We sell to integrators who build automated screening lines for drug and diagnostics labs. They keep asking for a benchtop liquid handling workstation with a gripper: it pipettes with eight tips at once, moves the plates itself, and passes them to the next instrument. It runs unattended overnight, so it has to find the liquid surface by itself. Some labs wash their probes and others throw tips away, so we need both. We'd sell about 150 a year. It's a premium product, but don't spend where nobody notices.

Plates are standard ANSI/SLAS: 127.76 x 85.48 mm, wells at 9 mm. I want at least 28 plate-sized places for plates, tip racks, reagents and washing, with the gripper reaching 24 or more. The tips must spread from 9 to 18 mm for tube racks. Each channel handles 5 to 400 µl. The gripper carries 0.5 kg, a full deep-well plate. The neighbouring reader stands at our right end; its drawer holds a plate with the short side along the bench, centred 55 mm beyond the end of our deck. Crossing the deck should take no more than 4 s, for tips or plate.

It has to fit a bench space 2.1 m long and 1.1 m deep, with 1.5 m of height at any point of its motion, and weigh no more than 140 kg. It plugs into an ordinary socket, 100 to 240 V, with a 400 W supply. If the power fails or someone hits the stop, nothing may drop: no plate, no probe, no hand. IEC 61010-1 applies, including the limit on how hard a moving part may push a person and the 250 N push test for tipping.

The designer's answer:

**What the brief fixes**

The worst cases are a 0.5 kg plate (4.9 N) held without power, a full crossing in 4 s, eight tips in a 63 mm row, and a plate set down beyond the deck. At 150 a year, moulds and die-casting tools don't pay.

**Fitting the deck and two jobs on one bench**

1. **Plates lie with their long side along the bench, in 4 rows at 100 mm and 8 columns at 150 mm.** That gives 32 places. Turned the other way, four plates at 150 mm need 200 mm more depth; the machine would grow from 977 to 1,177 mm and miss the 1.1 m limit.

2. **The gripper gets its own arm.** On the pipetting arm it would stop pipetting for every plate move. That arm also runs between housing walls 725 mm from the middle, while the reader's plate lies at 743 + 55 = 798 mm. So a second beam sits in a top housing, and its arm hangs from it. The hanger sets the hand 175 mm to the right of its carriage: the carriage stops at 632 mm, the hand at 807 mm.
   The price is that the arms can't pass each other, so the controller parks one while the other makes its full travel. The hand misses the leftmost column, so the wash bowl and troughs stand there.

3. **The frame is welded mostly from 30 x 30 x 2 mm steel tube and overhangs the right legs by 195 mm.** Legs at the overhang's end would stand where the reader goes. The rear feet stand 100 mm behind their posts on outriggers, cut from 20 mm steel plate, so that a push at the top doesn't tip the machine. The front tube also carries a stainless track for a roller under the gripper arm's nose. Without it, the hanger would carry the hand on a lever of about 500 mm.

**Moving both arms along the bench**

4. **One X module serves both arms.** An extruded beam carries two 15 mm ball rails 140 mm apart, a stepper, a 3:1 belt stage and a 15 mm belt.
   - Available: 0.6 N·m x 3 / 15.9 mm = 113 N.
   - Needed: about 11 kg x 2 m/s² = 22 N, plus friction.
   - The drive is limited to 140 N, under the 150 N allowed against a person.
   - An overrun at 0.5 m/s brings 1.4 J, and the drive adds 140 N x 7 mm = 1 J. The hydraulic stops take 5.9 J.

5. **Fore and aft, both arms use one 12 mm rail, a stepper and a direct belt.** 0.3 N·m / 6.4 mm gives about 47 N.

**Eight independent tips at 9 mm pitch**

6. **The Z motors stay at the arm's nose.** Eight 16 mm gearmotors side by side need 128 mm, twice the tip row. Instead they turn eight 4 mm square shafts, and a brass pinion slides along each one and lifts a stainless rack. Force is 0.19 N·m / 6 mm = 32 N a tip. At that load a shaft winds up by 190 x 465 / (77,000 x 36) = 0.03 rad, or 0.2 mm at the tip.

7. **Each rack runs in an acetal cage exactly 9 mm thick.** Closed, the cages touch and set the plate pitch. A lead screw pulls the front cage out to 20 mm pitch, and a scissor linkage keeps the steps equal.

8. **Z travel is 175 mm.** A fitted 60 mm tip then passes at 319 mm above the bench, 25 mm over the tips stored in their rack.

9. **One probe does both jobs.** It is a washable 316 stainless needle with a cone for disposable tips. Insulating washers keep it off its holder, so its capacitance shows the liquid surface. A notched plate strips used tips into a chute.

**Metering the liquid**

10. **Syringes stand on the front of the rear housing, not on the head.** Their 35 mm motors can't sit at 9 mm pitch. A 3.26 mm bore and 60 mm stroke give 500 µl; one full motor step of 0.01 mm gives 0.08 µl. A peristaltic pump flushes the lines through a manifold with a 2 bar relief valve.

**Holding a plate when the power goes**

11. **Springs close the jaws and a servo opens them.** A jaw that needs its motor to grip could let go in a power cut. On an 85.5 mm plate each of two springs is stretched 44 mm at 0.09 N/mm, so together they give 8 N. Two silicone pads at a friction of 0.7 hold 2 x 0.7 x 8 = 11 N against 4.9 N. Opening both fingers takes 21 N of the servo's 38 N.

12. **The hand hangs on a ground square stainless column with 257 mm of lift.** Allowing 2.5 kg for column, wrist, hand and plate, it needs 25 N; 0.45 N·m / 8 mm gives 56 N. Play of 0.06 mm over 83 mm of guide lets the lowered hand move about 0.33 mm each way. The nests have 1.5 mm lead-ins.

13. **The wrist turns ±135° between pins**, which covers the reader's quarter turn and keeps the leads from winding up.

14. **Nine spring-applied brakes hold the eight racks and the column.** The stop button cuts only motor power through a two-channel relay; the logic keeps running.

**Leads and lines**

Energy chains serve the gripper's X axis and both fore-and-aft axes. A conduit and an arched bracket lead the eight lines and the bus to the pipetting arm. The lines hang to the probes in loops, with slack for head and span travel. The hoses to the can of system liquid pass under the left outrigger, ahead of its foot. All mains parts sit in a closed box that no hose enters.

**Making 150 a year**

- Frame: sawn and bent tube, welded; the top gussets are faced to one level, then everything is powder coated.
- Beams: extruded aluminium, sawn and drilled. The X beams' rail seats and shoulder are milled in one set-up.
- Carriages and mounting plates: mostly 6061 plate, laser cut and milled.
- Covers: mostly 1.5 mm 5052 sheet, laser cut and folded or rolled. The three barrel-shaped and nose caps are sintered PA12.
- Cage halves: 16 x 150 = 2,400 a year, milled. One shape has every seat, so it fits all channels.
- Racks: 303 stainless; the Z and jaw racks are ground on four sides. Pinions are hobbed brass.
- Bought: rails, belts, motors, shock absorbers, syringes, valves, pump, power supply, safety relay.

**Assembly and service**

1. Weld and coat the frame; fit feet, deck and deck furniture.
2. Build the rear housing on the bench with pumps, X module and mains bay, then bolt it on. Hollow adjusting screws take up the weld error at its sides.
3. Build the pipetting arm, bolt it to its carriage, then cover it.
4. Fit the top beam and housing, then the gripper arm. Tighten its hanger with the roller resting on the track.
5. Wire each housing and arm before its covers close for good, lay the lines between them, and test earthing and the stop circuit.

For service, the wrist shell slides up the column and bares the sockets. With the pipetting arm on the bench, each Z shaft draws out from the rear by itself, once its bonded bearing is freed.

**Check against the brief**

The model still lacks 16 nests, the guard called for below and the stop button's new place on it.

- Places: met in layout, but not yet in nests. There are 32, or 30 with the tip chute and the bottle holder fitted; the gripper reaches 28, or 26 with them. The model furnishes 14; the other 16 have only their holes and still need nests. No tall stand may stand directly before or behind a low nest.
- Tip spread: met, 9 to 20 mm. When open, play may put a tip about 0.7 mm off from the links and as much again from the bushes; to be tested.
- Volume: the syringe draws 500 µl, met with the washable probe. With disposable tips 400 µl isn't shown: a 60 mm tip has 34 mm below the needle's point, where a plain taper that fits the rack's 5.5 mm holes holds under 300 µl. It takes a tip that stays wide further down, or a longer one with more Z travel. Accuracy at 5 µl and surface finding: to be tested.
- Washable and disposable tips: both provided. Tip seating force, and the arm's bending under it: to be tested.
- Reader: met, the hand reaches 64 mm past the deck.
- Crossing: 1,180 mm at 500 mm/s and 1,192 mm at 400 mm/s, about 2.6 and 3.2 s with acceleration. Met by calculation.
- Payload: met by calculation, with 11 N of grip against 4.9 N and 56 N of lift against 25 N.
- Power loss: with the arm at rest, the grip on the plate is met by calculation. So are the probes: each brake holds 3 mN·m x 21 / 6 mm = 10 N, against about 1 N of rack and probe. So is the hand: the lift brake holds 12 mN·m x 35 / 8 mm = 52 N, against 25 N; with less than 5.7 mN·m the hand would sink. The grip when a moving arm coasts into its stop is to be tested. The jaw springs' hooks work hard, at about 1,310 MPa; life to be tested.
- Size: met, about 1,840 x 977 mm, and at most 1,334 mm high with the hand raised. The guard may add 260 mm to the length and 123 mm to the depth at most.
- Mass: 111 kg budgeted, though a sum of the pieces comes nearer 127 kg. Both are under 140 kg, but the guard and the 16 missing nests come on top and may weigh 13 kg at most. At 0.4 kg each the nests take about 6 kg of that; to be weighed.
- Supply: the controller limits the motors to 14.5 A, which makes 24 V x 16.5 A = 396 W with the logic's 2 A. With 15 A it would be 408 W, 8 W too much. Draw at the socket: to be measured.
- Pushing force: **missed**. A needle can press with 50 N on its point, and nothing keeps a hand off the deck. Before release the deck needs a clear guard round it that cuts motor power through the safety relay when it's opened, and the stop button must move to the guard's outside; how plates still pass to the reader, but no hand gets in, has to be worked out. X is limited to 140 N. The span and syringe screws could each peak at 170 N with 0.8 A, so the controller limits their motors to 0.65 A, which makes 138 N; to be tested.
- Tipping: met by calculation. With the rear feet straight under their posts, a rearward push of about 190 N at the top would lift the front feet, against 250 N. The outriggers add 1,090 N x 100 / 1,015 = 107 N and bring it to about 295 N. At the raised column's cap, 1,116 mm up, 268 N is left; a guard taller than about 1,200 mm would bring it under 250 N and need longer outriggers; to be tested.
- Overnight running: not shown. The tips, liquids and waste room for the longest run have to be worked out with the buyer, and the moving parts need an endurance run.
- Rest of IEC 61010-1: open; insulation, heating and spilled liquid have to be checked before release.
- Cost: not costed.

design.py (build123d, millimetres) builds the pieces and their assembly, and ends with product, the parts list, where each made piece names the folder of its shop programs. Its other words: bodies: what moves as one, the first standing still; joins: how the copies of a body hold; joints: a tree, each at 0 in the pose drawn; stops: copies that meet at the end of a range; loops: pins that close a linkage; couples: gears, screws, belts and cables; springs: their two ends; cables: drawn only; order: each copy with the way it comes from, and how far; show: about six seconds of the product at work; yearly: how many are made in a year; spec: the ratings, loads, sizes and flows of such a product; drives: what moves each axis; tools: tool points with their payload. Part 1 of 7:

FILE: design.py
"""Eight-tip liquid handling workstation with a gripper platform.

x runs from front to rear, y along the bench from the right end to the left, z up."""

import functools
import math
from contextlib import contextmanager
from typing import NamedTuple

from build123d import *


PX, NX, PY, NY, PZ, NZ = (1, 0, 0), (-1, 0, 0), (0, 1, 0), (0, -1, 0), (0, 0, 1), (0, 0, -1)
CUT = Mode.SUBTRACT
SIDES = (-1, 1)

# Metric screws: pitch, clearance hole, counterbore, cap head and key, button head.
# Set screws, axles, pivots and the screws of all that moves go in with thread locker.
PITCH = {2: 0.4, 2.5: 0.45, 3: 0.5, 4: 0.7, 5: 0.8, 6: 1, 8: 1.25, 10: 1.5}
CLEAR = {2: 2.4, 2.5: 2.9, 3: 3.4, 4: 4.5, 5: 5.5, 6: 6.6}
COUNTERBORE = {2: 4.2, 2.5: 5, 3: 6, 4: 8, 5: 9.5, 6: 11}
CAP_HEAD = {2: (3.8, 1.5), 2.5: (4.5, 2), 3: (5.5, 2.5), 4: (7, 3), 5: (8.5, 4), 6: (10, 5)}
BUTTON_HEAD = {2.5: (4.7, 1.4, 1.5), 3: (5.7, 1.65, 2), 4: (7.6, 2.2, 2.5), 5: (9.5, 2.75, 3)}

ALU, ALU_SHEET, ALU_PROFILE = "aluminium 6061-T6", "aluminium 5052-H32", "aluminium 6063-T6"
STEEL, STAINLESS, STAINLESS_BAR = "mild steel S235", "stainless steel 304", "stainless steel 303"
BRASS, ACETAL = "brass C360", "acetal (POM)"
CREAM, GREY, WHITE, BLUE, BLACK = "#ddd5bd paint", "#d3d4d1 paint", "#e6e6ec paint", "#c3cddc paint", "#19191c paint"
SILVER, BLACK_ANODISED, BRIGHT = "#d6d7d6 anodised", "#19191c anodised", "stainless steel"
BLACK_PLASTIC, WHITE_PLASTIC = "#19191c plastic", "#efefea plastic"
SHEET = 1.5  # covers, and their inside bend radius
EDGE_BREAK = 0.3  # sheet that is too large to tumble is brushed to this radius in the flat; the covers' edges are drawn square


class Bolts(NamedTuple):
    """A set of like screws: where their heads bear, the way their shanks point, and the thickness that they clamp."""
    head: str
    m: float
    length: float
    grip: float
    way: tuple
    points: list

    def moved(self, *places):
        way = Vector(self.way).transform(Plane(places[0]).reverse_transform, is_direction=True)
        return self._replace(way=tuple(way), points=[tuple((place * Pos(p)).position) for place in places for p in self.points])

    def at(self, depth):
        return [tuple(Vector(p) + Vector(self.way) * depth) for p in self.points]

    def singly(self):
        return [self._replace(points=[p]) for p in self.points]

    def threads(self, depth):
        return [{"male": False, "d": self.m, "pitch": PITCH[self.m], "from": a, "to": b} for a, b in zip(self.at(self.grip), self.at(self.grip + depth))]


def grid(xs, ys, zs):
    return [(x, y, z) for x in xs for y in ys for z in zs]


def rail_bolts(length, grip, xs):
    return Bolts("cap", 3, length, grip, NZ, grid(xs, [0], [grip]))


def about(middle, half):
    return (middle - half, middle + half)


def ring_of(count, radius, z, start=0):
    turns = [math.radians(start + 360 * k / count) for k in range(count)]
    return [(radius * math.cos(a), radius * math.sin(a), z) for a in turns]


def facing(point, way):
    return Location(Plane(point, z_dir=way))


def on(place, *points):
    return [tuple((place * Pos(p)).position) for p in points]


def thread(d, start, end, male=False, pitch=None):
    return {"male": male, "d": d, "pitch": pitch or PITCH[d], "from": start, "to": end}


# Parts that several axes share
BUFFER, GROMMET, SMALL_GROMMET, HOSE_BUSH, CLINCH_HOLE = 10, 20, 10, 14, 5.4
BUFFER_HIGH = 10  # the head's end plates pass over it
TAG, TAG_LENGTH, TAPPING_PILOT, BARB_HEXAGON = 0.4, 11, 2.7, 3
STEPPER_THREAD = {3: 4.5, 4: 8}  # depth of the flange's threads
SENSOR_BOLT = Bolts("cap", 3, 8, 3, NZ, [(0, 0, 3)])
NEMA14, NEMA17, NEMA23 = 26, 31, 47.14  # bolt squares
SERVO_D, SERVO_LENGTH, SERVO_BOLTS, SERVO_PILOT, SERVO_SHAFT, SERVO_BRAKE = 16, 69, 12, 7, 16, 12
MODULE = 0.5
TOOTH = math.pi * MODULE
PINION_TEETH, Z_PINION_Z = 24, (-2, 2)
TIGHT, BEARING_TIGHT = 0.02, 0.01  # a press seat is so much under its pin or bearing
CLOSE_FIT, RUNNING_FIT = 0.01, 0.03  # the play of a dowel or pilot, and of what slides or turns
DOWEL, LARGE_DOWEL = 3, 5
DOWEL_SLOT, DOWEL_SLOT_DEEP = 1, 5.5  # the second dowel of a pair slides into a slot, which takes up the error in their distance
JOURNAL_TIGHT = 0.005  # a journal is so much over its bearing's bore, k5
RACK_THICK, RACK_WIDE = 5.5, 8
PINION_OFFSET = RACK_WIDE / 2 - MODULE + MODULE * PINION_TEETH / 2
LEAD, NUT_BOLTS, NUT_LENGTH = 2, 15, 10.5

# Circuit boards: one outline and hole pattern for all
BOARD, BOARD_CORNER, BOARD_HOLES, BOARD_THICK, SPACER = (116, 80), 2, (108, 72), 1.6, 6
BOARD_BOLTS = Bolts("cap", 3, 6, BOARD_THICK, NZ, grid(about(0, BOARD_HOLES[0] / 2), about(0, BOARD_HOLES[1] / 2), [SPACER + BOARD_THICK]))
SPACER_STUDS = Bolts("cap", 3, 5, 0, NZ, BOARD_BOLTS.at(SPACER + BOARD_THICK))

# Tube frame
TUBE, TUBE_WALL, TUBE_CORNER = 30, 2, 3
LEG_Y, FOOT_X, POST_X, FRONT_X, FRONT_Z = 776, -298, 287, -432, 568
FOOT_Z, FOOT_PLATE = 40, 10
OUTRIGGER, OUTRIGGER_HIGH = 100, 20  # the rear feet stand so far behind their posts
KNEE_Z, KNEE_ANGLE, KNEE_RADIUS = 198, 36, 90
FRONT_TUBE_Y = (-986, LEG_Y + TUBE / 2)
SIDE_RAIL_Y, SIDE_RAIL_SLOPE, SIDE_RAIL_Z = (-941, LEG_Y), 24, 566
LOWER_Z, BEARER_Y = 85, (-560, 560, LEG_Y)
POST_TOP, GUSSET, GUSSET_X = 845, 6, (168, 345)
GUSSET_Y = (SIDE_RAIL_Y[0], -LEG_Y, LEG_Y)
TOP_TUBE = 15
TRACK_X, TRACK_Y, TRACK_THICK = (FRONT_X - 3, FRONT_X + 11), (-815, 420), 1
SIDE_PLATE_X, SIDE_PLATE_Z, SIDE_PLATE_Y = (192, POST_X - TUBE / 2), (451, 626), (763, 769)
BEARER_HOLES = (-144, -129, -114)  # spare, for accessories
INNER_Y = LEG_Y - TUBE / 2
TUBE_FOOT = FOOT_Z + FOOT_PLATE
LOWER_TOP = LOWER_Z + TUBE / 2
DUCT_Z, DUCT_DEEP, DUCT_WIDE, DUCT_PITCH = (166, 798), 30, 26, 22
DUCT_SCREW_Z = (210, 480, 750)
FRAME_EARTH = (POST_X + TUBE / 2, -665, LOWER_Z)

# Deck: 4 x 8 positions for plates of 127.76 x 85.48 (ANSI/SLAS 1)
DECK_Z, DECK_THICK, DECK_PLATE_X, DECK_EDGE, DECK_BULGE = (LOWER_TOP, 174), 6, 205, 216, 232
DECK_Y, DECK_CAP, DECK_LAP, DECK_BOLT_X = 715, 28, 15, 172
DECK_TOP = DECK_Z[1]
ROWS, COLUMNS, CELL_HOLES = range(-150, 151, 100), range(-525, 526, 150), (32, 52)
PLATE, WELL_PITCH = (85.48, 127.76), 9
NEST_HIGH, NEST_POCKET, LOW_POST, TALL_POST = 22, 4, 18, 70
POCKET_PLAY, POCKET_CORNER, LEAD_IN, TILE_HIGH = 0.3, 1.6, 1.5, 10
# Nothing tall stands before or behind a low nest: the hand needs that room
LOW_SUPPORTS = [(-150, -375), (-50, -375), (50, -375), (50, 375), (50, 75)]
TALL_SUPPORTS = [(150, -225), (-150, -225), (-150, -75)]
TIP_RACK_HIGH, TIP_LENGTH = 76, 60  # the tips hang in it by their collars of 8; at full lift, fitted tips pass 25 over them
TROUGHS, TROUGH, TROUGH_PITCH, TROUGH_PLATE = (-50, 525), (78, 30, 24), 44, 8  # filled by hand, for the tips only
TILES = [(x, COLUMNS[0]) for x in ROWS]
WASH_BOWL, WASH_HIGH, WASH_WELL = (-150, 525), 81, (7.5, 45)
CHUTE, CHUTE_HIGH, CHUTE_SHEET, CHUTE_HALF = (-200, 375), 104, 3, 50  # the stripper is raised, so that tips of 60 mm pass over the tube
NOTCH, NOTCH_DEEP, NOTCH_MOUTH = 5.8, 9, 8.2
CHUTE_D, CHUTE_WALL, CHUTE_SLOPE, CHUTE_Z, CHUTE_LENGTH, CHUTE_COLLAR_X = 50, 4, 30, 39, 200, (-108, -96)
BOTTLE, BOTTLE_D, CUP_HALF, CUP_Z = (-300, 60), 95, 52, (137, 205)
READER_X, READER_Y, READER_Z, READER_PLATE = (-312, -247), (-656, -601), (205, 258), 6
STOP_BOX, STOP_DEEP = 68, 53
STOP_AT = (FOOT_X - TUBE / 2, -480, LOWER_TOP + STOP_BOX / 2)  # in front, outside the arms' reach
DECK_BOLTS = Bolts("cap", 5, 8, TUBE_WALL, PZ, grid(about(0, DECK_BOLT_X), BEARER_Y[:2], [LOWER_TOP - TUBE_WALL]))
DECK_EDGE_BOLTS = Bolts("button", 4, 12, DECK_THICK, NZ, grid(about(0, 195), (-640, 0, 640), [DECK_TOP]))
DECK_CAP_BOLTS = Bolts("button", 4, 16, DECK_THICK, NZ, grid(about(0, 140), about(0, DECK_Y + 8), [DECK_TOP]))
TILE_BOLTS = Bolts("button", 5, 8, 3, NZ, [(side * CELL_HOLES[0], side * CELL_HOLES[1], 3) for side in SIDES])
WASH_BOLTS = Bolts("cap", 5, 25, 19, NZ, [(side * CELL_HOLES[0], side * CELL_HOLES[1], 19) for side in SIDES])
CHUTE_FOOT_BOLTS = Bolts("button", 5, 8, CHUTE_SHEET, NZ, grid((6, 40), [-14], [CHUTE_SHEET]))
CHUTE_PLACE = Pos(0, 0, CHUTE_Z) * Rot(0, -CHUTE_SLOPE, 0)
CHUTE_BOLTS = Bolts("button", 4, 6, CHUTE_SHEET, NY, grid((-48, -20), [CHUTE_D / 2 + CHUTE_SHEET], [0]))
CUP_ARM_BOLTS = Bolts("button", 5, 8, 3, NZ, grid([-168], about(BOTTLE[1], 15), [DECK_TOP + 3]))
CUP_BOLTS = Bolts("button", 4, 12, 3, NX, grid([BOTTLE[0] + CUP_HALF + 3], about(BOTTLE[1], 36), [196]))
READER_FOOT_BOLTS = Bolts("cap", 4, 8, TUBE_WALL, PZ, grid([FOOT_X], (READER_Y[1] + 26, READER_Y[1] + 50), [LOWER_TOP - TUBE_WALL]))
STOP_BOLTS = Bolts("cap", 4, 10, TUBE_WALL, PZ, grid([FOOT_X], about(STOP_AT[1], 22), [LOWER_TOP - TUBE_WALL]))
READER_BOLTS = Bolts("button", 4, 12, READER_PLATE, NY, grid((READER_X[0] + 12, READER_X[1] - 12), [READER_Y[1] + READER_PLATE], [READER_Z[0] + 12]))

# X module, shared by both arms. Its own frame: x along the travel, z = 0 on the rail seats, the carriage toward +z
X_BEAM_WIDE, X_BEAM_DEEP, X_RECESS, X_RECESS_DEEP = 170, 40, 70, 14
X_RAIL_Y, X_RAIL_HALF, X_RAIL_PITCH, X_RAIL_WIDE = 70, 723, 40, 15
X_SHOULDER_Y, X_SHOULDER_HIGH = (-X_RAIL_Y - X_RAIL_WIDE / 2 - 3, -X_RAIL_Y - X_RAIL_WIDE / 2), 2  # the master rail lies against it; the other is set from the carriage
X_BLOCK, X_BLOCK_HOLES, X_BLOCK_X = (58.8, 32, 16, 4), (25, 25, 4), 41
X_CARRIAGE_HALF, X_CARRIAGE_Z = (X_BLOCK_X + 29, X_RAIL_Y + 17), (X_BLOCK[2], X_BLOCK[2] + 8)
X_PULLEY_X, X_PULLEY_D, X_BELT_Z, X_BELT_THICK, X_BELT_SQUEEZE = 685, 31, (-5, 10), 1, 0.15
X_MOTOR_Y, X_GEAR_D, X_PINION_D, X_STAGE_Z = 116, 56.5, 18.3, (-65, -55)
X_PLATE_Z = (-X_BEAM_DEEP - 6, -X_BEAM_DEEP)
CARTRIDGE_D, CARTRIDGE_Z = 25, (-50, -8)
X_CLAMP_HALF, X_STOP_Y, IDLER_SLIDE_END = 15, 44, -640
# An end stop's own frame has x = 0 where the belt clamp meets the shock absorber, whose stroke lies beyond the travel
SHOCK_THREAD, SHOCK_CAP, SHOCK_STROKE, SHOCK_BODY, SHOCK_TAIL, SHOCK_NUT = (10, 1), 3, 7, 40, 6, (12, 4)
SHOCK_BLOCK_X, SHOCK_BLOCK_WIDE, SHOCK_BLOCK_HIGH, SHOCK_SEAT = (35, 88), 16, 15, 17
SHOCK_MOUTH, SHOCK_DOWEL = (SHOCK_BLOCK_X[0], 0, SHOCK_BLOCK_HIGH / 2), (73, 0, 0)
SHOCK_BLOCK_BOLTS = Bolts("cap", 4, 16, 10.5, NZ, grid(about(SHOCK_DOWEL[0], 9), [0], [10.5]))
X_END_HOLES = [(y, z) for y in about(0, X_BEAM_WIDE / 2 - 5.5) for z in (-5.5, 5.5 - X_BEAM_DEEP)]
X_RAIL_HOLES = range(-704, X_RAIL_HALF, X_RAIL_PITCH)
X_RAIL_BOLTS = rail_bolts(10, 5.5, X_RAIL_HOLES[::2])
X_BLOCK_BOLTS = Bolts("cap", 3, 8, 4.5, NZ, [p for x, y, z in grid(about(0, X_BLOCK_X), about(0, X_RAIL_Y), [X_BLOCK[2] + 4.5]) for p in grid(about(x, 12.5), about(y, 12.5), [z])])
X_CLAMP_BOLTS = Bolts("cap", 4, 10, 3.5, NZ, grid([0], (26, 42), [X_BLOCK[2] + 3.5]))
X_BAR_BOLTS = Bolts("cap", 3, 10, 4, PY, grid(about(0, 7.5), [X_PULLEY_D / 2 - 4], [13]))
CARTRIDGE_BOLTS = Bolts("button", 4, 14, 10, PZ, ring_of(3, 17.5, CARTRIDGE_Z[0], 90))
X_PLATE_BOLTS = Bolts("button", 4, 10, 6, PZ, grid(about(0, 20), [60], [X_PLATE_Z[0]]))
X_MOTOR_BOLTS = Bolts("button", 4, 12, 6, PZ, grid(about(0, NEMA23 / 2), about(X_MOTOR_Y, NEMA23 / 2), [X_PLATE_Z[0]]))
IDLER_AXLE = Bolts("button", 5, 25, 20, NZ, [(-X_PULLEY_X, 0, 12)])
IDLER_SLIDE_BOLTS = Bolts("button", 4, 10, 6, NZ, grid([IDLER_SLIDE_END - 14], about(0, 24), [6 - X_RECESS_DEEP]))
TENSION_BLOCK_BOLTS = Bolts("cap", 3, 10, 5, NZ, grid([IDLER_SLIDE_END + 16], about(0, 8), [5 - X_RECESS_DEEP]))
TENSION_SCREW = Bolts("cap", 4, 25, 3, NX, [(IDLER_SLIDE_END + 25, 0, 4.5 - X_RECESS_DEEP)])
X_SENSOR, X_SENSOR_HOLE = Pos(-625, -X_STOP_Y, 0), (-597, -X_STOP_Y)
X_DRIVER, X_DRIVER_SIZE = Pos(605, 10, -X_BEAM_DEEP) * Rot(180, 0, 0), (76, 118, 34)
X_DRIVER_BOLTS = Bolts("button", 4, 8, 3, NZ, grid([0], about(0, 55), [3]))
GUARD_Y, GUARD_Z, GUARD_LENGTH, GUARD_GAP = (-14, 7.5), (SPACER - X_RECESS_DEEP, 12), 44, 19  # from the pulley's axis
GUARD_BOLTS = Bolts("button", 3, 25, GUARD_Z[1] - GUARD_Z[0], NZ, grid((27, 38), [-3], [GUARD_Z[1]]))
GUARD_PLACES = [Pos(-X_PULLEY_X, 0, 0), Pos(X_PULLEY_X, 0, sum(GUARD_Z)) * Rot(0, 180, 0)]
IDLER_GUARD_BOLTS, DRIVE_GUARD_BOLTS = (GUARD_BOLTS._replace(points=[(side * (X_PULLEY_X - x), y, z) for x, y, z in GUARD_BOLTS.points]) for side in SIDES)
DRIVE_GUARD_STUDS = Bolts("cap", 3, 5, 0, NZ, DRIVE_GUARD_BOLTS.at(GUARD_BOLTS.grip + SPACER))

ARM_X_FRAME = Location(Plane((280, 0, 575), x_dir=NY, z_dir=NX))
# The tips reach all eight columns of the deck; at home, carriage and root leave 35 for fingers before the left wall
ARM_X_AT, ARM_X_ENDS = -540, (-620, 560)  # the carriage as it stands, and its ends
ARM_X_BOARDS = [Pos(x, 8, -X_BEAM_DEEP) * Rot(180, 0, 0) for x in (500, 350, 200, 50)]
GRIPPER_X_FRAME = Location(Plane((277, 0, 881), x_dir=PY, z_dir=NZ))
# The hand reaches seven columns, and sets a plate down beyond the deck's right end, under the frame's overhang
GRIPPER_X_AT, GRIPPER_X_ENDS, GRIPPER_OFFSET = 442, (-632, 560), 175
GRIPPER_X_BOARDS = [Pos(x, 35, -X_BEAM_DEEP) * Rot(180, 0, 0) for x in (500, 350)]

# Y module, shared by both arms. Its own frame: y = 0 on the rail seat, z = 0 in the middle of the beam
Y_BEAM_THICK, Y_BEAM_HIGH = 24, 100
Y_RAIL_X, Y_RAIL_Z = (-335, 215), -25
Y_BLOCK, Y_BLOCK_HOLES = (45.4, 27, 13, 3), (20, 20, 3.5)
Y_PLATE = (-Y_BLOCK[2] - 6, -Y_BLOCK[2])  # the carriage plate's faces
Y_PULLEY_D, Y_PULLEY_X, Y_BELT_Z, Y_BELT_THICK, Y_BELT_SQUEEZE = 12.2, (-330, 218), (32.5, 38.5), 0.6, 0.1
Y_GROOVE = 0.8
Y_PULLEY_Y = Y_PLATE[0] + Y_PULLEY_D / 2
Y_TOP = (Y_BEAM_HIGH / 2, Y_BEAM_HIGH / 2 + 6)
Y_RAIL_PLACE = Pos(0, 0, Y_RAIL_Z) * Rot(90, 0, 0)
Y_SENSOR = Pos(150, 0, 8) * Rot(90, 0, 0)
Y_END_HOLES = [(y, z) for y in (6, 18) for z in about(0, Y_BEAM_HIGH / 2 - 4.5)]
Y_RAIL_HOLES = range(-320, Y_RAIL_X[1], 25)
Y_RAIL_BOLTS = rail_bolts(8, 3.5, [*Y_RAIL_HOLES[:-2:4], Y_RAIL_HOLES[-1]])
Y_MOTOR_BOLTS = Bolts("cap", 3, 6, 2.8, PZ, grid(about(Y_PULLEY_X[1], NEMA17 / 2), about(Y_PULLEY_Y, NEMA17 / 2), [Y_TOP[1] - 2.8]))
Y_MOTOR_PLATE_BOLTS = Bolts("cap", 4, 14, 6, NZ, grid((160, 180), [12], [Y_TOP[1]]))
Y_IDLER_PLATE_BOLTS = Bolts("cap", 4, 14, 6, NZ, grid((-322, -298), [12], [Y_TOP[1]]))
Y_IDLER_AXLE = Bolts("cap", 3, 25, 20, PZ, [(Y_PULLEY_X[0], Y_PULLEY_Y, Y_TOP[0] - 20)])
Y_CLAMP_BOLTS = Bolts("cap", 3, 12, 5 + SHEET, PY, grid([0], [Y_PLATE[0] - 5 - SHEET], about(sum(Y_BELT_Z) / 2, 6.5)))


def y_block_bolts(blocks):
    return Bolts("cap", 3, 6, 3, PY, [p for x in blocks for p in grid(about(x, 10), [Y_PLATE[1] - 3], about(Y_RAIL_Z, 10))])


# Pipetting arm. Its own frame has the tip row on y = 0
ARM_FRAME = Pos(0, -ARM_X_AT - 20, 0)
ARM_NOSE, ARM_END, ARM_Z, ARM_Y, ARM_CHAMFER = -378, 240, (452, 712), (-56, 70), 14
ARM_Y_FRAME = Pos(0, ARM_Y[1] - Y_BEAM_THICK, 595)
ARM_BEAM_UNDER = 595 - Y_BEAM_HIGH / 2
NOSE_THICK, ROOT_X = 6, (246, 256)
NOSE_CAP_X, NOSE_CAP_WALL, NOSE_CAP_PLAY = (ARM_NOSE - 6, ARM_NOSE + 20), 2, 0.3
ARM_BEAM_X = (ARM_NOSE + NOSE_THICK, ROOT_X[0])
HEAD_BLOCKS, HEAD_CLAMP_X, HEAD_RANGE = (53, 143), 100, (-343, 12)  # with the span wide open the controller stops the head at -285
GUIDE_X, GUIDE_TOP, GUIDE_DEEP, GUIDE_WINDOW_Z = (-45, 42), 608, 12, 588
ROOT_BOLTS = Bolts("cap", 5, 16, 10, PX, grid([ROOT_X[0]], about(20, 58), about(575, 42)))
ROOT_BEAM_BOLTS = Bolts("cap", 4, 16, 5.5, NX, [(ROOT_X[0] + 5.5, y, z) for y, z in Y_END_HOLES]).moved(ARM_Y_FRAME)
NOSE_BOLTS = Bolts("button", 4, 14, NOSE_THICK, PX, [(ARM_NOSE, y, z) for y, z in Y_END_HOLES[2:]]).moved(ARM_Y_FRAME)
NOSE_COVER_Z = (470, 580, 680)
NOSE_CAP_GRIP = SHEET + NOSE_CAP_PLAY + NOSE_CAP_WALL
NOSE_CAP_BOLTS = [Bolts("button", 3, 10, NOSE_CAP_GRIP, (0, -side, 0), grid([ARM_NOSE + 3], [y + side * NOSE_CAP_GRIP], NOSE_COVER_Z)) for y, side in zip(ARM_Y, SIDES)]
LEFT_COVER_BOLTS = Bolts("button", 3, 8, SHEET, NY, grid((-120, 200), [ARM_Y[1] + SHEET], about(595, 45.5)))
RIGHT_COVER_BOLTS = Bolts("button", 3, 8, SHEET, PY, grid([sum(ROOT_X) / 2], [ARM_Y[0] - SHEET], (480, 640)))
GUIDE_MIDDLE = sum(GUIDE_X) / 2
GUIDE_BOLTS = Bolts("button", 3, 8, SHEET, PY, grid(about(GUIDE_MIDDLE, 37), [-SHEET], (468, 536)))
GUIDE_PLACES = (Pos(0, ARM_Y[1] + SHEET, 0), Pos(sum(GUIDE_X), ARM_Y[0] - SHEET, 0) * Rot(0, 0, 180))
TRAY_Y, TRAY_THICK = 64.5, 3
TRAY_BOLTS = Bolts("button", 4, 8, TRAY_THICK, PZ, grid((-250, -10, 225), [51], [ARM_BEAM_UNDER - TRAY_THICK]))
ARM_BOARDS = [Pos(x, TRAY_Y, 496) * Rot(90, 0, 0) for x in (-204, -80, 48, 172)]

# Arched bracket that leads the lines over the housing
ARCH_Y, ARCH_HALF, ARCH_THICK, ARCH_FOOT_X = -5, 20, 2, (-31, 240)
ARCH_TOP = [(-31, 722), (70, 775, 300), (230, 825, 400), (410, 819, 300), (514, 792, 40), (526, 752, 3)]  # 7 under the top tube
ARCH_UNDER = [(474, 752, 3), (420, 762, 60), (300, 784, 100), (ARCH_FOOT_X[1], 776, 20)]
ARCH_WINDOW = [(40, 728, 2), (190, 728, 6), (190, 786, 6), (105, 762, 100)]
ARCH_SPACERS, ARCH_SKIRT = [(60, 754), (225, 760), (370, 782)], 13
CONDUIT_X, CONDUIT_Z, CONDUIT_D, CONDUIT_THREAD = 499, (752, 768), 24, (25, 1.5)
CONDUIT_BOLTS = [(CONDUIT_X - 18, 760), (CONDUIT_X + 17, 760)]
ARCH_FOOT_BOLTS = [Bolts("button", 3, 8, ARCH_THICK, NZ, grid((-15, 20, 170), [y - side * (ARM_CHAMFER + 8)], [ARM_Z[1] + ARCH_THICK])) for y, side in zip(ARM_Y, SIDES)]

# Head: eight channels, a rack in each
TIPS, TIP_X, TIP_PITCH, SPAN_PITCH, Z_TRAVEL = 8, 171, 9, 20, 175
SPAN_TRAVEL = (TIPS - 1) * (SPAN_PITCH - TIP_PITCH)
CAGE_THICK, CAGE_HALF, CAGE_Z, CAGE_LEDGE = TIP_PITCH, 25, (453, 602), 529  # closed, the cages lie face to face and square each other
CAGE_WAIST, CAGE_WAIST_Z = 18.5, (470, 528)  # passes the bus plugs and their wires
RACK_PLAY, RACK_SEAT_PLAY = 0.03, 0.02  # the ground rack in its slot, and between the tip holder's cheeks
SHAFT_LEVELS = [463 + k * 11 * TOOTH for k in range(TIPS // 2)]
SHAFT_SQUARE, JOURNAL, SHAFT_BEARING_X = 4, 3, (ROOT_X[0] + 2, ROOT_X[0] + 5)
SHAFT_X, FRONT_JOURNAL, Z_SERVO_SHAFT = (-280, SHAFT_BEARING_X[1] + 0.5), 12.5, 14
COUPLING_X, COUPLING_D, COUPLING_LENGTH, COUPLING_GRUB = -282.5, 12.7, 16, 5.2
HEAD_ROD_D, SPAN_SCREW = 6, (-15, 574)
BUSH_RODS, STEADY_ROD = [(SPAN_SCREW[0], z) for z in about(SPAN_SCREW[1], 20)], (-SPAN_SCREW[0], SPAN_SCREW[1])
BUSH_BORE, BUSH_SEAT, BUSH_FLANGE = HEAD_ROD_D + RUNNING_FIT, 9, (11, 2)
STEADY_SLOT = (0.8, HEAD_ROD_D + 0.04)  # the third rod only keeps a cage from turning: its slot takes up error and warmth
HEAD_PLATE_X = (16, TIP_X + CAGE_THICK / 2)
HEAD_Z = (547, 596)
RACK_Z, HOLDER_Z, HOLDER_WIDE, HOLDER_BEVEL = (265, CAGE_LEDGE + 4), (241, CAGE_Z[0] - Z_TRAVEL), 8.4, 0.3
HOLDER_FOOT, HOLDER_TOE, HOLDER_WEB, HOLDER_CHEEK = 4, 5, (-13, -7), 5
INSULATOR_D, INSULATOR_FLANGE, FITTING_HIGH, FITTING_THREAD = 5.5, 1, 8, 3.6
COLLAR_Z, FITTING_Z = HOLDER_Z[0] - INSULATOR_FLANGE - TAG, HOLDER_Z[0] + HOLDER_FOOT + INSULATOR_FLANGE
BOOT_HOLE, BOOT_Z = 4, FITTING_Z + FITTING_HIGH + 7.5
LINK_HALF, LINK_WIDE, LINK_THICK, LINK_SPACER, LINK_Z, LINK_PIN_X = 14, 6.4, 1, 1.5, SPAN_SCREW[1], -CAGE_THICK / 4
LINK_GAP, LINK_HOLE, RIVET_SHANK, RIVET_HEAD, RIVET_SET_HEAD = 0.1, 3 + CLOSE_FIT, 2, (4.5, 0.6), (3.2, 0.9)
LINK_SPACER_BORE, LINK_SPACER_D = 3.1, 4  # stays on its own cage, so that the next one closes up
LINK_JOURNAL, RIVET_SHOULDER = LINK_HOLE - RUNNING_FIT, LINK_THICK + 0.15
MOTOR_ANGLE_X, MOTOR_ANGLE_THICK, MOTOR_ANGLE_DOWEL_Y = -299, 6, 52
MOTOR_ANGLE_DOWELS = grid(about(MOTOR_ANGLE_X - 15, 11), [MOTOR_ANGLE_DOWEL_Y], [ARM_BEAM_UNDER])
# The shaft plate floats in wide holes; its screws are tightened once the shafts have centred it, with the head run forward
SHAFT_SPACER, SHAFT_PLATE_THICK, SHAFT_PLATE_HALF, SHAFT_BUSH_SEAT, FLOATING_HOLE = 20, 4, 25, 4.5, 3.9
SHAFT_PLATE_X = MOTOR_ANGLE_X + MOTOR_ANGLE_THICK + SHAFT_SPACER
SHAFT_PLATE_BOLTS = Bolts("cap", 3, 10, MOTOR_ANGLE_THICK, PX, grid([MOTOR_ANGLE_X], about(0, 20), [sum(SHAFT_LEVELS[:2]) / 2, sum(SHAFT_LEVELS[2:]) / 2]))
CAGE_SCREW_Y = 20.5
CAGE_BOLTS = Bolts("cap", 2, 6, 2, NX, grid([2], [CAGE_SCREW_Y], (460, 540, 584.5)))
CAGE_DOWELS = grid([0], about(0, CAGE_SCREW_Y), [465.5])
CAGE_FACE_HOLES = grid([CAGE_THICK / 2], [-SPAN_SCREW[0]], about(SPAN_SCREW[1], NUT_BOLTS / 2))
FIRST_CAGE_BOLTS = Bolts("cap", 2, 10, 6, NX, [(TIP_X + x + 6, y, z) for x, y, z in CAGE_FACE_HOLES])
HEAD_END_BOLTS = [Bolts("cap", 3, 14, 6, (-side, 0, 0), grid([x + side * 6], [30], (HEAD_Z[0] + 5, HEAD_Z[1] - 4))) for x, side in zip(HEAD_PLATE_X, SIDES)]
SCREW_MOTOR_BOLTS = Bolts("cap", 3, 10, 6, NZ, grid(about(0, NEMA14 / 2), about(0, NEMA14 / 2), [6]))
NUT_FLANGE_BOLTS = Bolts("cap", 2, 6, 2, PZ, grid(about(0, NUT_BOLTS / 2), [0], [-2]))
SPAN_MOTOR = Location(Plane((HEAD_PLATE_X[0] - 6, *SPAN_SCREW), x_dir=NZ, z_dir=PX))
SPAN_SENSOR = Location(Plane((HEAD_PLATE_X[0], 6.5, 570), x_dir=PZ, z_dir=PX))  # sees the front cage at full span
MOTOR_ANGLE_BOLTS = Bolts("cap", 4, 12, 6, PZ, grid((MOTOR_ANGLE_X - 8, MOTOR_ANGLE_X - 22), [58], [ARM_BEAM_UNDER - 6]))
SERVO_FACE_BOLTS = Bolts("cap", 2, 10, 6, NZ, grid(about(0, SERVO_BOLTS / 2), [0], [6]))
HOLDER_BOLTS = Bolts("cap", 2, 12, -HOLDER_WEB[0] - RACK_WIDE / 2, PY, grid([0], [HOLDER_WEB[0]], (RACK_Z[0] + 3, HOLDER_Z[1] - 2.5)))
NEEDLE_LENGTH, NEEDLE_TIP, NEEDLE_NOSE = 76, 178, 12  # a probe dips 56 mm, and is 5.2 across at most
COLLAR_HIGH, CONE_HIGH, SLEEVE_D, SLEEVE_BORE, SLEEVE_SEAT = 5, 16, 3, 1.6, 4
SLEEVE_Z = (NEEDLE_TIP + NEEDLE_NOSE + CONE_HIGH - SLEEVE_SEAT, COLLAR_Z - COLLAR_HIGH + SLEEVE_SEAT)
CHANNELS = [(TIP_X - k * TIP_PITCH, 1 - 2 * (k % 2), SHAFT_LEVELS[k // 2]) for k in range(TIPS)]  # x, side of its shaft, level
Z_MOTORS = [Location(Plane((MOTOR_ANGLE_X, side * PINION_OFFSET, z), x_dir=(0, side, 0), z_dir=PX)) for _, side, z in CHANNELS]

# Rear housing
WALL_Y, WALL_THICK = 725, 8
HOUSING_Y, HOUSING_X, HOUSING_Z = WALL_Y + WALL_THICK, (248, 360), (LOWER_TOP + SHEET, 745)
BOX_X, BOX_Z, BAY_Y = 412, (450, 720), -380
SLOT_Z = (450, 668)  # the opening in which the arm runs
SLOT_LIP = (300, ARM_X_FRAME.position.Z - X_BEAM_WIDE / 2 - 1)  # the shelf rises to the X beam, and the top cover laps over it: no finger gets behind it
WALL_MIDDLE = about(0, WALL_Y + WALL_THICK / 2)
END_CAP_THICK, END_CAP_SCREW, SIDE_BOLTS = 24, (POST_X, 540), [(259, 477), (259, 595)]
JACK_LENGTH, JACK_KEY = SIDE_PLATE_Y[1] + 1 - HOUSING_Y, 6
END_CAP_OUTLINE = [(214, 420, 32), (358, 420, 16), (375, 585, 700), (353, 757, 16), (270, 757, 200), (213, 744, 24), (195, 600, 500)]
BOX_END_X, BOX_END_BOLTS = (372, BOX_X + SHEET), [(392, 470), (392, 700)]
HOUSING_BOLTS = Bolts("cap", 4, 10, TUBE_WALL + SHEET, PZ, grid([POST_X], WALL_MIDDLE, [LOWER_TOP - TUBE_WALL]))
FRONT_PANEL_BOLTS = Bolts("button", 4, 10, SHEET, PX, grid([HOUSING_X[0] - SHEET], WALL_MIDDLE, (200, 320, 430)))
TOP_COVER_BOLTS = Bolts("button", 4, 10, SHEET, NZ, grid((265, 343), WALL_MIDDLE, [HOUSING_Z[1] + SHEET]))
REAR_BOX_BOLTS = Bolts("button", 4, 10, SHEET, NX, grid([BOX_X + SHEET], WALL_MIDDLE, (490, 680)))
BACK_PANEL_BOLTS = Bolts("button", 4, 10, SHEET, NX, [(x + SHEET, y, z) for x, y in zip((BOX_X, HOUSING_X[1]), WALL_MIDDLE) for z in (130, 270, 400)])
LIP, LIP_Y = 18, (-340, 10, 360)  # floor and rear box have lips that hold the back panel's long edges
FLOOR_LIP_BOLTS = Bolts("button", 4, 6, 2 * SHEET, NX, grid([HOUSING_X[1] + SHEET], LIP_Y, [LOWER_TOP + 11]) + [(BOX_X + SHEET, -550, LOWER_TOP + 11)])
BOX_LIP_BOLTS = Bolts("button", 4, 6, 2 * SHEET, NX, grid([HOUSING_X[1] + 2 * SHEET], LIP_Y, [BOX_Z[0] - 12]))
BLANK_SCREWS = Bolts("button", 4, 8, 0, NY, grid((270, 351), [HOUSING_Y], [246]))  # close the threads for a second pump
WALL_SCREWS = Bolts("button", 3, 6, 0, PY, [(x, -HOUSING_Y, z) for x, z in ((404, 408), (404, 171), (350, 113))])  # close the threads for accessories
FAN_AT, FAN_SIZE = (250, 590), 80
FAN_BOLTS = Bolts("button", 4, 10, SHEET, NX, grid([BOX_X + SHEET], about(FAN_AT[0], 35.75), about(FAN_AT[1], 35.75)))
CONDUIT_Y = ARM_FRAME.position.Y + ARCH_Y + ARM_X_AT - sum(ARM_X_ENDS) / 2  # the middle of the arch's travel, so that the conduit reaches both ends
CONDUIT_INLET, GRIPPER_OUTLET = (BOX_X + SHEET, CONDUIT_Y, 490), (HOUSING_X[1] + SHEET, 665, 135)
SWITCH_AT, PANEL_HOLE = (338, -HOUSING_Y, 395), 22.3
WASH_PUMP_AT, WASH_TUBE_HOLE = (349, -HOUSING_Y, 173), (359, -HOUSING_Y, 238)
FEED_HOLE, FLOOR_HOLE = (HOUSING_X[0] - SHEET, -665, 300), (330, -615, LOWER_TOP)
WASH_PUMP_BOLTS = Bolts("cap", 4, 12, 5, PY, [(WASH_PUMP_AT[0] + side * 32, -HOUSING_Y - 5, WASH_PUMP_AT[2] + side * 30) for side in SIDES])

# Mains bay
# All that carries mains lies in a closed box of its own, which no hose enters
MAINS_X, MAINS_Y, MAINS_Z, MAINS_OUTLET = 316, (-WALL_Y, BAY_Y - 8), (262, 425), (340, -620)
MAINS_LIP_BOLTS = Bolts("button", 4, 6, 2 * SHEET, NX, grid([BOX_X + SHEET], (-640, -440), (MAINS_Z[0] - 10, MAINS_Z[1] + 10)))
MAINS_WALL_BOLTS = Bolts("button", 4, 8, SHEET, NY, grid([MAINS_X - 17], [SHEET - WALL_Y], (285, 400)))
SUPPLY_AT, INLET_AT, EARTH_AT = (-520, 350), (-680, 300), (-680, 342)
RELAY_AT, TERMINAL_AT, HOST_AT, FUSE_AT = (-505, 160), (-480, 215), (-425, 170), (-580, 160)
SUPPLY_BOLTS = Bolts("button", 4, 6, SHEET, NX, grid([BOX_X + SHEET], about(SUPPLY_AT[0], 75), about(SUPPLY_AT[1], 25)))
INLET_BOLTS, RELAY_BOLTS, TERMINAL_BOLTS, HOST_BOLTS, FUSE_BOLTS = (Bolts("button", 3, 6, SHEET, NX, grid([BOX_X + SHEET], about(y, half), [z]))
                                                                    for (y, z), half in ((INLET_AT, 20), (RELAY_AT, 28), (TERMINAL_AT, 45), (HOST_AT, 12.5), (FUSE_AT, 13)))
# Earth studs, on bare spots of the coat; their ring terminals and toothed washers are not drawn
EARTH_BOLT = Bolts("button", 4, 8, SHEET, NX, [(BOX_X + SHEET, *EARTH_AT)])
BOX_EARTH = EARTH_BOLT._replace(points=[(BOX_X + SHEET, -450, 480)])
FLOOR_EARTH = EARTH_BOLT._replace(way=PZ, points=[(345, FRAME_EARTH[1], LOWER_TOP)])
WALL_EARTH = Bolts("button", 4, 14, WALL_THICK, PY, [(325, -HOUSING_Y, 442)])

# Syringe pumps. A pump's own frame has x = 0 on the back of the pump plate
PUMP_PLACES = [Pos(HOUSING_X[0] - SHEET, -540 + 60 * k, 0) for k in range(TIPS)]
PUMP_PLATE_Y, PUMP_PLATE_Z, PUMP_PLATE_THICK = (-642, -60), (186, 438), 6
PUMP_WINDOW = ((-570, -78), (200, 424))
STROKE, PUMP_CARRIAGE_Z, SYRINGE, SYRINGE_TOP, PUMP_SHELF_Z = 60, (275, 293), (-22.5, -6), 385, 325
PUMP_BLOCK, PUMP_BLOCK_HOLES, PUMP_RAIL_Y, PUMP_RAIL_X = (28.9, 20, 10, 2), (10, 15, 3), 15, (-78, 26)
PUMP_RAIL_PLACE = Location(Plane((0, PUMP_RAIL_Y, sum(PUMP_CARRIAGE_Z) / 2), x_dir=PZ, z_dir=PX))
PUMP_MOTOR = Location(Plane((27, SYRINGE[1], PUMP_SHELF_Z), x_dir=NX, z_dir=NZ))
PUMP_NUT = PUMP_MOTOR * Pos(0, 0, PUMP_SHELF_Z - PUMP_CARRIAGE_Z[1])
PUMP_SENSOR = Location(Plane((0, 31, 272), x_dir=PZ, z_dir=PX))
VALVE_HOLE, PUMP_NECK, PUMP_WING = (24, 407), 6, 5.5
PUMP_RAIL_HOLES = range(-60, PUMP_RAIL_X[1], 20)
PUMP_RAIL_BOLTS = rail_bolts(8, 3, PUMP_RAIL_HOLES[::4])
PUMP_BLOCK_BOLTS = Bolts("cap", 3, 8, PUMP_WING, NZ, grid(about(0, 5), about(0, 7.5), [PUMP_BLOCK[2] + PUMP_WING])).moved(PUMP_RAIL_PLACE)
PLUNGER_BOLT = Bolts("cap", 3, 14, 8, PX, [(SYRINGE[0] - 4, SYRINGE[1], 284)])
VALVE_BOLTS = Bolts("cap", 3, 30, 25, PX, grid([-PUMP_PLATE_THICK - 25], about(SYRINGE[1], 10), [398]))
SHELF_BOLTS = Bolts("button", 4, 12, PUMP_PLATE_THICK, PX, [(-PUMP_PLATE_THICK, 24, 338)]).moved(*PUMP_PLACES[::2])
PUMP_PLATE_BOLTS = Bolts("button", 4, 12, PUMP_PLATE_THICK + SHEET, PX, grid([HOUSING_X[0] - SHEET - PUMP_PLATE_THICK], (-632, -70), (193, 431)))
MANIFOLD_AT = (HOUSING_X[0] - SHEET - PUMP_PLATE_THICK, -612, 250)
MANIFOLD_INLET, MANIFOLD_PORTS = (-8, 2, 0), grid([-8], [14], range(23, 23 + 8 * TIPS, 8))
MANIFOLD_HIGH, VALVE_BODY = 104, 22
RELIEF_PORT, SUCTION_PORT = (-8, 2, MANIFOLD_HIGH), (-8, -14, 30)
MANIFOLD_BOLTS = Bolts("cap", 3, 20, 16, PX, grid([-16], [-9], (12, 74)))

# Top housing
HOOD_Y, HOOD_X, HOOD_Z, HOOD_END = (SIDE_RAIL_Y[0] - 10, LEG_Y + 10), (178, 425), (POST_TOP + GUSSET, 1013.5), 6
HOOD_EAVE, HOOD_RIDGE, HOOD_LIP = 913, 289, 431.5
HOOD_SLOT = (225, 271)
STOOL = (20, 30)
STOOL_BOLTS = Bolts("cap", 5, 16, GUSSET, PZ, grid((261, 325), [0], [POST_TOP]))
STOOL_BEAM_BOLTS = Bolts("cap", 4, 16, 11, PZ, grid(about(GRIPPER_X_FRAME.position.X, X_RAIL_Y), [0], [HOOD_Z[0] + STOOL[1] - 11]))
HOOD_STOOL_HOLES, HOOD_CORNER_HOLE, HOOD_CLIP = [(246, 863), (272, 872)], (193, 874), (306, 941)
HOOD_PLUG_AT, HOOD_PLUG = (339, 884), 16
HOOD_BEAM_HOLES = [(GRIPPER_X_FRAME.position.X + y, GRIPPER_X_FRAME.position.Z - z) for y, z in X_END_HOLES[::2]]
HOOD_FRONT_BOLTS = Bolts("button", 4, 10, SHEET, PX, [(HOOD_X[0], 0, 868)])
HOOD_REAR_BOLTS = Bolts("button", 4, 10, SHEET, NX, [(HOOD_X[1], 0, 868)])
LID_BOLTS = Bolts("button", 3, 8, SHEET, NZ, grid((305, 410), [0], [HOOD_Z[1] + SHEET]))
HOOD_ENDS = (HOOD_Y[0] - HOOD_END / 2, HOOD_Y[1] + HOOD_END / 2)
HOOD_CABLE_HOLE = (385, LEG_Y - 32)

# Gripper arm. Its own frame has the column on y = 0
GRIPPER_FRAME = Pos(0, GRIPPER_X_AT - GRIPPER_OFFSET, 0)
# Its covers end 4 ahead of the right end cap, which they pass; the hanger stays inside the cap and carries the outline on
GRIPPER_X, GRIPPER_Y, GRIPPER_Z, GRIPPER_ROUND = (-440, 196), (-92, 70), (612, 772), 56
GRIPPER_Y_FRAME = Pos(-52, GRIPPER_Y[1] - Y_BEAM_THICK, 664)
GRIPPER_BLOCKS, GRIPPER_CLAMP_X, GRIPPER_RANGE = (128, 178), 137, (-410, 2)
GRIPPER_PLATE_Y = [GRIPPER_Y_FRAME.position.Y + y for y in Y_PLATE]
HANGER_PAD_X, HANGER_PAD_THICK, HANGER_PAD_HIGH, HANGER_PAD_Z = (110, 186), 15, 10, about(664, 45.5)
HANGER_THICK, TENON_THICK, HANGER_END = 16, 15, 238
HANGER_Y = (GRIPPER_Y[1] + HANGER_PAD_THICK, GRIPPER_Y[1] + HANGER_PAD_THICK + HANGER_THICK)
TENON_Y = about(sum(HANGER_Y) / 2, TENON_THICK / 2)
# The shoe, in the X carriage's frame: dowelled to the carriage, and grooved for the hanger's tenon
SHOE_X, SHOE_Y, SHOE_Z, SHOE_GROOVE = (-97, 66), (-48, -8), (X_CARRIAGE_Z[1], X_CARRIAGE_Z[1] + 20), 8
SHOE_DOWELS = grid(about(0, 45), [-28], [SHOE_Z[0]])
SHOE_BOLTS = Bolts("cap", 5, 20, 13, NZ, grid(about(0, 58), (-42, -15), [SHOE_Z[0] + 13]))
TENON_X = [y - GRIPPER_OFFSET for y in TENON_Y]
HANGER_TOP = GRIPPER_X_FRAME.position.Z - SHOE_Z[1] + SHOE_GROOVE
HANGER_OUTLINE = [(HANGER_PAD_X[0], GRIPPER_Z[0], 3), (HANGER_END, GRIPPER_Z[0], 3), (HANGER_END, 760, 20), (267, 815, 20), (267, HANGER_TOP), (231, HANGER_TOP),
                  (231, HANGER_TOP - 17, 20), (200, 765, 40), (156, 716, 20), (HANGER_PAD_X[0], 716, 3)]
HANGER_WINDOW = ((122, 174), (630, 698))
HANGER_BOLTS = Bolts("cap", 4, 40, HANGER_PAD_THICK + HANGER_THICK, NY, grid(about(sum(HANGER_PAD_X) / 2, 30), [HANGER_Y[1]], HANGER_PAD_Z))
HANGER_PAD_BOLTS = Bolts("cap", 4, 25, HANGER_THICK, NY, grid([sum(HANGER_PAD_X) / 2], [HANGER_Y[1]], HANGER_PAD_Z))
HANGER_TOP_BOLTS = Bolts("cap", 6, 20, 5.5, PZ, grid([sum(TENON_X) / 2], about(-28, 11), [SHOE_Z[1] - SHOE_GROOVE - 5.5]))
BUMPER = (186, HANGER_Y[1], 664)  # meets the pipetting arm, should the two ever run together
GRIPPER_END_SUNK = 2.5
GRIPPER_END_BOLTS = [Bolts("button", 4, 12, NOSE_THICK - GRIPPER_END_SUNK, (-side, 0, 0), [(x - side * GRIPPER_END_SUNK, GRIPPER_Y_FRAME.position.Y + y, 664 + z) for y, z in Y_END_HOLES[:2]])
                     for x, side in zip(GRIPPER_X, SIDES)]
GRIPPER_END_X = (GRIPPER_X[0] + 3, GRIPPER_X[1] - 3)
GRIPPER_COVER_BOLTS = [Bolts("button", 3, 8, SHEET, (0, -side, 0), grid(GRIPPER_END_X, [y + side * SHEET], zs)) for y, side, zs in zip(GRIPPER_Y, SIDES, ((678, 706), (640, 745)))]
GRIPPER_INLET, ROLLER_D = (134, 53), 16
ROLLER_AT = (GRIPPER_X[0] + NOSE_THICK, 15, FRONT_Z + (TUBE + ROLLER_D) / 2 + TRACK_THICK)
# Shroud and nose box the roller in, 1.5 over its track: their square ends push a finger aside
SHROUD_HALF, SHROUD_DEEP, SHROUD_WALL, SHROUD_Z = 20, 16, 2.5, (ROLLER_AT[2] - ROLLER_D / 2 + 1.5, 606)
SHROUD_BOLTS = Bolts("button", 3, 12, NOSE_THICK, PX, grid([GRIPPER_X[0]], about(ROLLER_AT[1], 14.5), [597]))

# Column, wrist and hand. Their own frame has the column on the z axis
COLUMN_X, COLUMN, COLUMN_Z, COLUMN_TRAVEL = 163, 14.7, (350, 836), 257
COLUMN_TUBE, COLUMN_CORNER, COLUMN_BORE, COLUMN_PLAY = 15, 2, 11, 0.06  # stock tube 15 x 15 x 2, ground on four sides
LIFT_RACK, LIFT_RACK_Z = 6, (370, 669)  # screwed and bonded to the column, and clear of the guides
GUIDE_LEVELS, GUIDE_HIGH, GUIDE_HALF, GUIDE_GROOVE = (605, 670), 18, 18, (LIFT_RACK + 1, COLUMN / 2 + LIFT_RACK + 0.5)

LIFT_MODULE, LIFT_TEETH, LIFT_Z, LIFT_PINION_Z = 0.8, 20, 646.5, (-5, 5)
LIFT_Y = LIFT_MODULE - COLUMN / 2 - LIFT_RACK - LIFT_MODULE * LIFT_TEETH / 2
LIFT_JOURNAL, LIFT_PILOT, LIFT_PLATE = 8, 10, 4
LIFT_RACK_BOLTS = Bolts("cap", 2, 6, 4, PY, grid([0], [-COLUMN / 2 - 4], [end - side * z for end, side in zip(LIFT_RACK_Z, SIDES) for z in (3.5, 9.5)]))
LIFT_MOTOR = Location(Plane((-GUIDE_HALF - LIFT_PLATE, LIFT_Y, LIFT_Z), x_dir=PZ, z_dir=PX))
LIFT_SENSOR_FOOT = Location(Plane((0, GRIPPER_PLATE_Y[0], 638), x_dir=PZ, z_dir=NY))
LIFT_SENSOR, LIFT_MARK_Z = LIFT_SENSOR_FOOT * Pos(0, 0, SPACER), 393  # it sees a hole in the column at the top of the lift
GUIDE_SLEEVE_D, GUIDE_WASHER, GUIDE_THICK = 6.5, 0.8, GRIPPER_PLATE_Y[0] + GUIDE_HALF
COLUMN_GUIDE_BOLTS = Bolts("cap", 4, 55, GUIDE_THICK + GUIDE_WASHER, PY, grid(about(0, 13), [-GUIDE_HALF - GUIDE_WASHER], [5.5]))
GUIDE_DOWELS = grid(about(0, 13), [GRIPPER_PLATE_Y[0]], [13.5])
LIFT_PLATE_BOLTS = [Bolts("button", 3, 10, LIFT_PLATE, (-side, 0, 0), grid([side * (GUIDE_HALF + LIFT_PLATE)], about(0, 13), [13.5])) for side in SIDES]
LIFT_MOTOR_BOLTS = Bolts("cap", 2, 8, 4, NZ, grid(about(0, 8.5), [0], [4]))
COLUMN_STOP = Bolts("cap", 3, 4, 0, PX, [(-COLUMN / 2, 0, GUIDE_LEVELS[1] + GUIDE_HIGH + 2.75)])
COLUMN_GRUBS, SPIGOT, DIMPLE = (356, 365, COLUMN_Z[1] - 7), COLUMN_BORE - 0.3, 1.2
LOOP_X, LOOP_D, LOOP_TOP = -64, 10.5, 1072
ANCHOR_BOLTS = Bolts("cap", 3, 10, 5, PY, grid(about(LOOP_X, 4.5), [GRIPPER_PLATE_Y[0] - 5], [674]))
WRIST_D, WRIST_Z, WRIST_HEAD_Z, WRIST_DECK_Z = 57, (212, 347.5), (328, 348), (300, 303)
# Two pillars hang the hand from the wrist's head, so that the shell can slide up the column and bare all three sockets
PILLAR, PILLAR_RADIUS, PILLAR_ANGLE, PILLAR_SUNK = 100, 22, 135, 5
PILLAR_FEET = ring_of(2, PILLAR_RADIUS, WRIST_HEAD_Z[0] - PILLAR, PILLAR_ANGLE)
PILLAR_BOLTS = Bolts("cap", 3, 20, WRIST_HEAD_Z[1] - PILLAR_SUNK - WRIST_HEAD_Z[0], NZ, ring_of(2, PILLAR_RADIUS, WRIST_HEAD_Z[1] - PILLAR_SUNK, PILLAR_ANGLE))
WRIST_SPIGOT_D, WRIST_LEAD_IN = WRIST_D - 4.2, 0.8
SMALL_TEETH, SMALL_PINION_Z, SUN_TEETH, SUN_Z = 18, (0, 5), 54, (312, 317)
SUN_GRUB_Z, SUN_BORE, SUN_MARK = SUN_Z[1] + 5, 12.02, (-10.5, 1)  # the home sensor sees the mark
WRIST_RANGE, STOP_PIN, STOP_PIN_RADIUS, STOP_PIN_Z = 135, DOWEL, 14.5, WRIST_HEAD_Z[0] - 3.5  # a pin in the sun gear's hub meets two in the head
STOP_PIN_ANGLE = WRIST_RANGE + math.degrees(math.asin(STOP_PIN / STOP_PIN_RADIUS))
STOP_PINS = [ring_of(1, STOP_PIN_RADIUS, WRIST_HEAD_Z[0], -side * STOP_PIN_ANGLE)[0] for side in SIDES]
WRIST_MOTOR = Location(Plane((MODULE * (SMALL_TEETH + SUN_TEETH) / 2, 0, WRIST_DECK_Z[0]), x_dir=PY, z_dir=PZ))
WRIST_SENSOR = Pos(-11, -9, WRIST_DECK_Z[1]) * Rot(0, 0, 90)
WRIST_DECK_BOLTS = Bolts("cap", 3, 8, 3, PZ, grid([-6], about(0, 20), [WRIST_DECK_Z[0]]))
WRIST_SERVO_BOLTS = SERVO_FACE_BOLTS._replace(length=6, grip=3, points=SERVO_FACE_BOLTS.at(3))
WRIST_SHELL_BOLTS = [Bolts("button", 3, 6, 2, (0, -side, 0), grid([0], [side * WRIST_D / 2], (216, 336))) for side in SIDES]
HAND_HALF, HAND_Z, HAND_COVER = (56, 32), (198, WRIST_Z[0]), 23.5
JAW_OPEN, JAW_TRAVEL, JAW_PAD, FINGER_TIP, FINGER_HALF = 100, 12.5, 2, 179, 28
JAW_RACK_Y, JAW_RACK_X = MODULE * SMALL_TEETH / 2 + RACK_WIDE / 2 - MODULE, (-18, JAW_OPEN / 2 + JAW_PAD)
FINGER_NOTCH = (8, RACK_WIDE + 2)  # depth and width; the other jaw's rack runs into it
JAW_MOTOR = Location(Plane((0, 0, HAND_Z[0] + SERVO_SHAFT + 1), x_dir=NX, z_dir=NZ))  # shaft and pinion stay 1 above the cover
JAW_SPRING_POST, JAW_POST_D, JAW_POST_GROOVE, JAW_SPRING_Z = (44, 21), 4, 2.4, 202
JAW_SPRING_D, JAW_SPRING_WIRE, JAW_SPRING_COILS, JAW_SPRING_FREE = 6, 0.5, 42, 32
JAW_SPRING_FITTED = 2 * JAW_SPRING_POST[0] + JAW_POST_GROOVE  # inside the hooks, which bear on the far sides of the grooves
HAND_COVER_BOLTS = Bolts("button", 3, 8, 2, PZ, grid(about(0, 17), about(0, 28.3), [HAND_Z[0] - 2]))
FINGER_BOLTS = Bolts("button", 2.5, 6, SHEET, PZ, grid((39.5, 45), [JAW_RACK_Y + 0.5], [HAND_Z[0] - SHEET]))

# Energy chains. Outer width and height, bend radius, length of an end
X_CHAIN, Y_CHAIN, CHAIN_FLOOR = (23, 15, 38, 30), (15, 10, 18, 20), 1.5
X_LANE, X_JOINT, TROUGH_Y = 392, -36, (-116, 580)  # the gripper's chain runs behind its beam; it ends so far along the carriage
X_CHAIN_Z = HOOD_Z[0] + 2 * SHEET
X_BRACKET_Z, X_BRACKET_THICK = GRIPPER_X_FRAME.position.Z - X_CHAIN_Z - 2 * X_CHAIN[2], 2
X_BRACKET_BOLTS = Bolts("button", 3, 8, X_BRACKET_THICK, NY, grid((-64, -41), [X_CARRIAGE_HALF[1] + X_BRACKET_THICK], [sum(X_CARRIAGE_Z) / 2]))
X_CHAIN_FIXED = Pos(X_LANE, sum(GRIPPER_X_ENDS) / 2 + X_JOINT, X_CHAIN_Z) * Rot(0, 0, -90)
X_CHAIN_MOVING = Pos(X_JOINT, X_LANE - GRIPPER_X_FRAME.position.X, X_BRACKET_Z) * Rot(0, 180, 0)
X_FIXED_BOLTS, X_MOVING_BOLTS = (Bolts("button", 3, 8, under + CHAIN_FLOOR, PZ, grid((12, 24), [0], [-under])) for under in (2 * SHEET, X_BRACKET_THICK))
TROUGH_BOLTS = Bolts("button", 3, 8, 2 * SHEET, PZ, [(X_LANE, TROUGH_Y[1] - 8, HOOD_Z[0])])
TIE_BOLT, TIE_LOOP, CLIP_LOOP = Bolts("button", 3, 8, 2, NZ, [(0, 0, 2)]), 10, (11, 6)
TIE_Y = (6, 55)  # their loops pass beside the idler's axle and the shock absorber
TIE_PLACES = [Location(Plane((-X_CARRIAGE_HALF[0], y, sum(X_CARRIAGE_Z) / 2), x_dir=PY, z_dir=NX)) for y in TIE_Y]
Y_LANE, Y_JOINT, Y_CHAIN_X = 4, 10, -56  # both Y chains lie on top of their beams
Y_BRACKET_Z = Y_TOP[0] + 2 * Y_CHAIN[2]
Y_CHAIN_FIXED, Y_CHAIN_MOVING = Pos(Y_CHAIN_X, Y_LANE, Y_TOP[0]), Pos(Y_JOINT, Y_LANE, Y_BRACKET_Z)
Y_END_BOLT = Bolts("button", 3, 6, CHAIN_FLOOR, NZ, [(13, 0, CHAIN_FLOOR)])

# Plugs on the boards
MOTOR_PLUGS = [(x, -32) for x in (-37.5, -12.5, 12.5, 37.5)]
SENSOR_PLUGS, VALVE_PLUGS = ([(x + shift, 33) for x, _ in MOTOR_PLUGS] for shift in (-5, 6.5))
BUS_PLUGS, BUS_PINS = [(-50, 0), (50, 0)], grid(about(0, 2.75), (-4.2, 0, 4.2), [0])
X_DRIVER_PLUGS = [(-28, 0), (28, -20), (28, 20)]  # bus, bus, motor
BRANCH_PLUGS, POWER_PLUG = [(-30, -30), (0, -30), (30, -30)], (46, 0)  # on the controller: gripper, arm, housing
POWER_PEG, POWER_PEG_D = (POWER_PLUG[0] + 4.24, POWER_PLUG[1] + 6.94), 1.8  # the locating peg of a Mega-Fit header
LINE_D = 2.5  # FEP with a 1.5 bore; it slides over the needle, and the fitting's ferrule seals it there
LOOP_BOW = 8  # the loops of each pair of probes hang this much wider than those behind, as the span carries them further forward
COAX_D, SENSOR_D, SERVO_LEAD_D, STEPPER_LEAD_D, X_LEAD_D, MAINS_D, STOP_LEAD_D = 1.5, 2, 2.6, 4, 7, 6, 5
BUS_D, BUS_WIRE_D, BUS_RISE, BUS_FAN = 8, 2.4, 32, 1.25  # cores of 1.5 mm2; from board to board they run as single wires
BEND = 3.6  # radius, in diameters
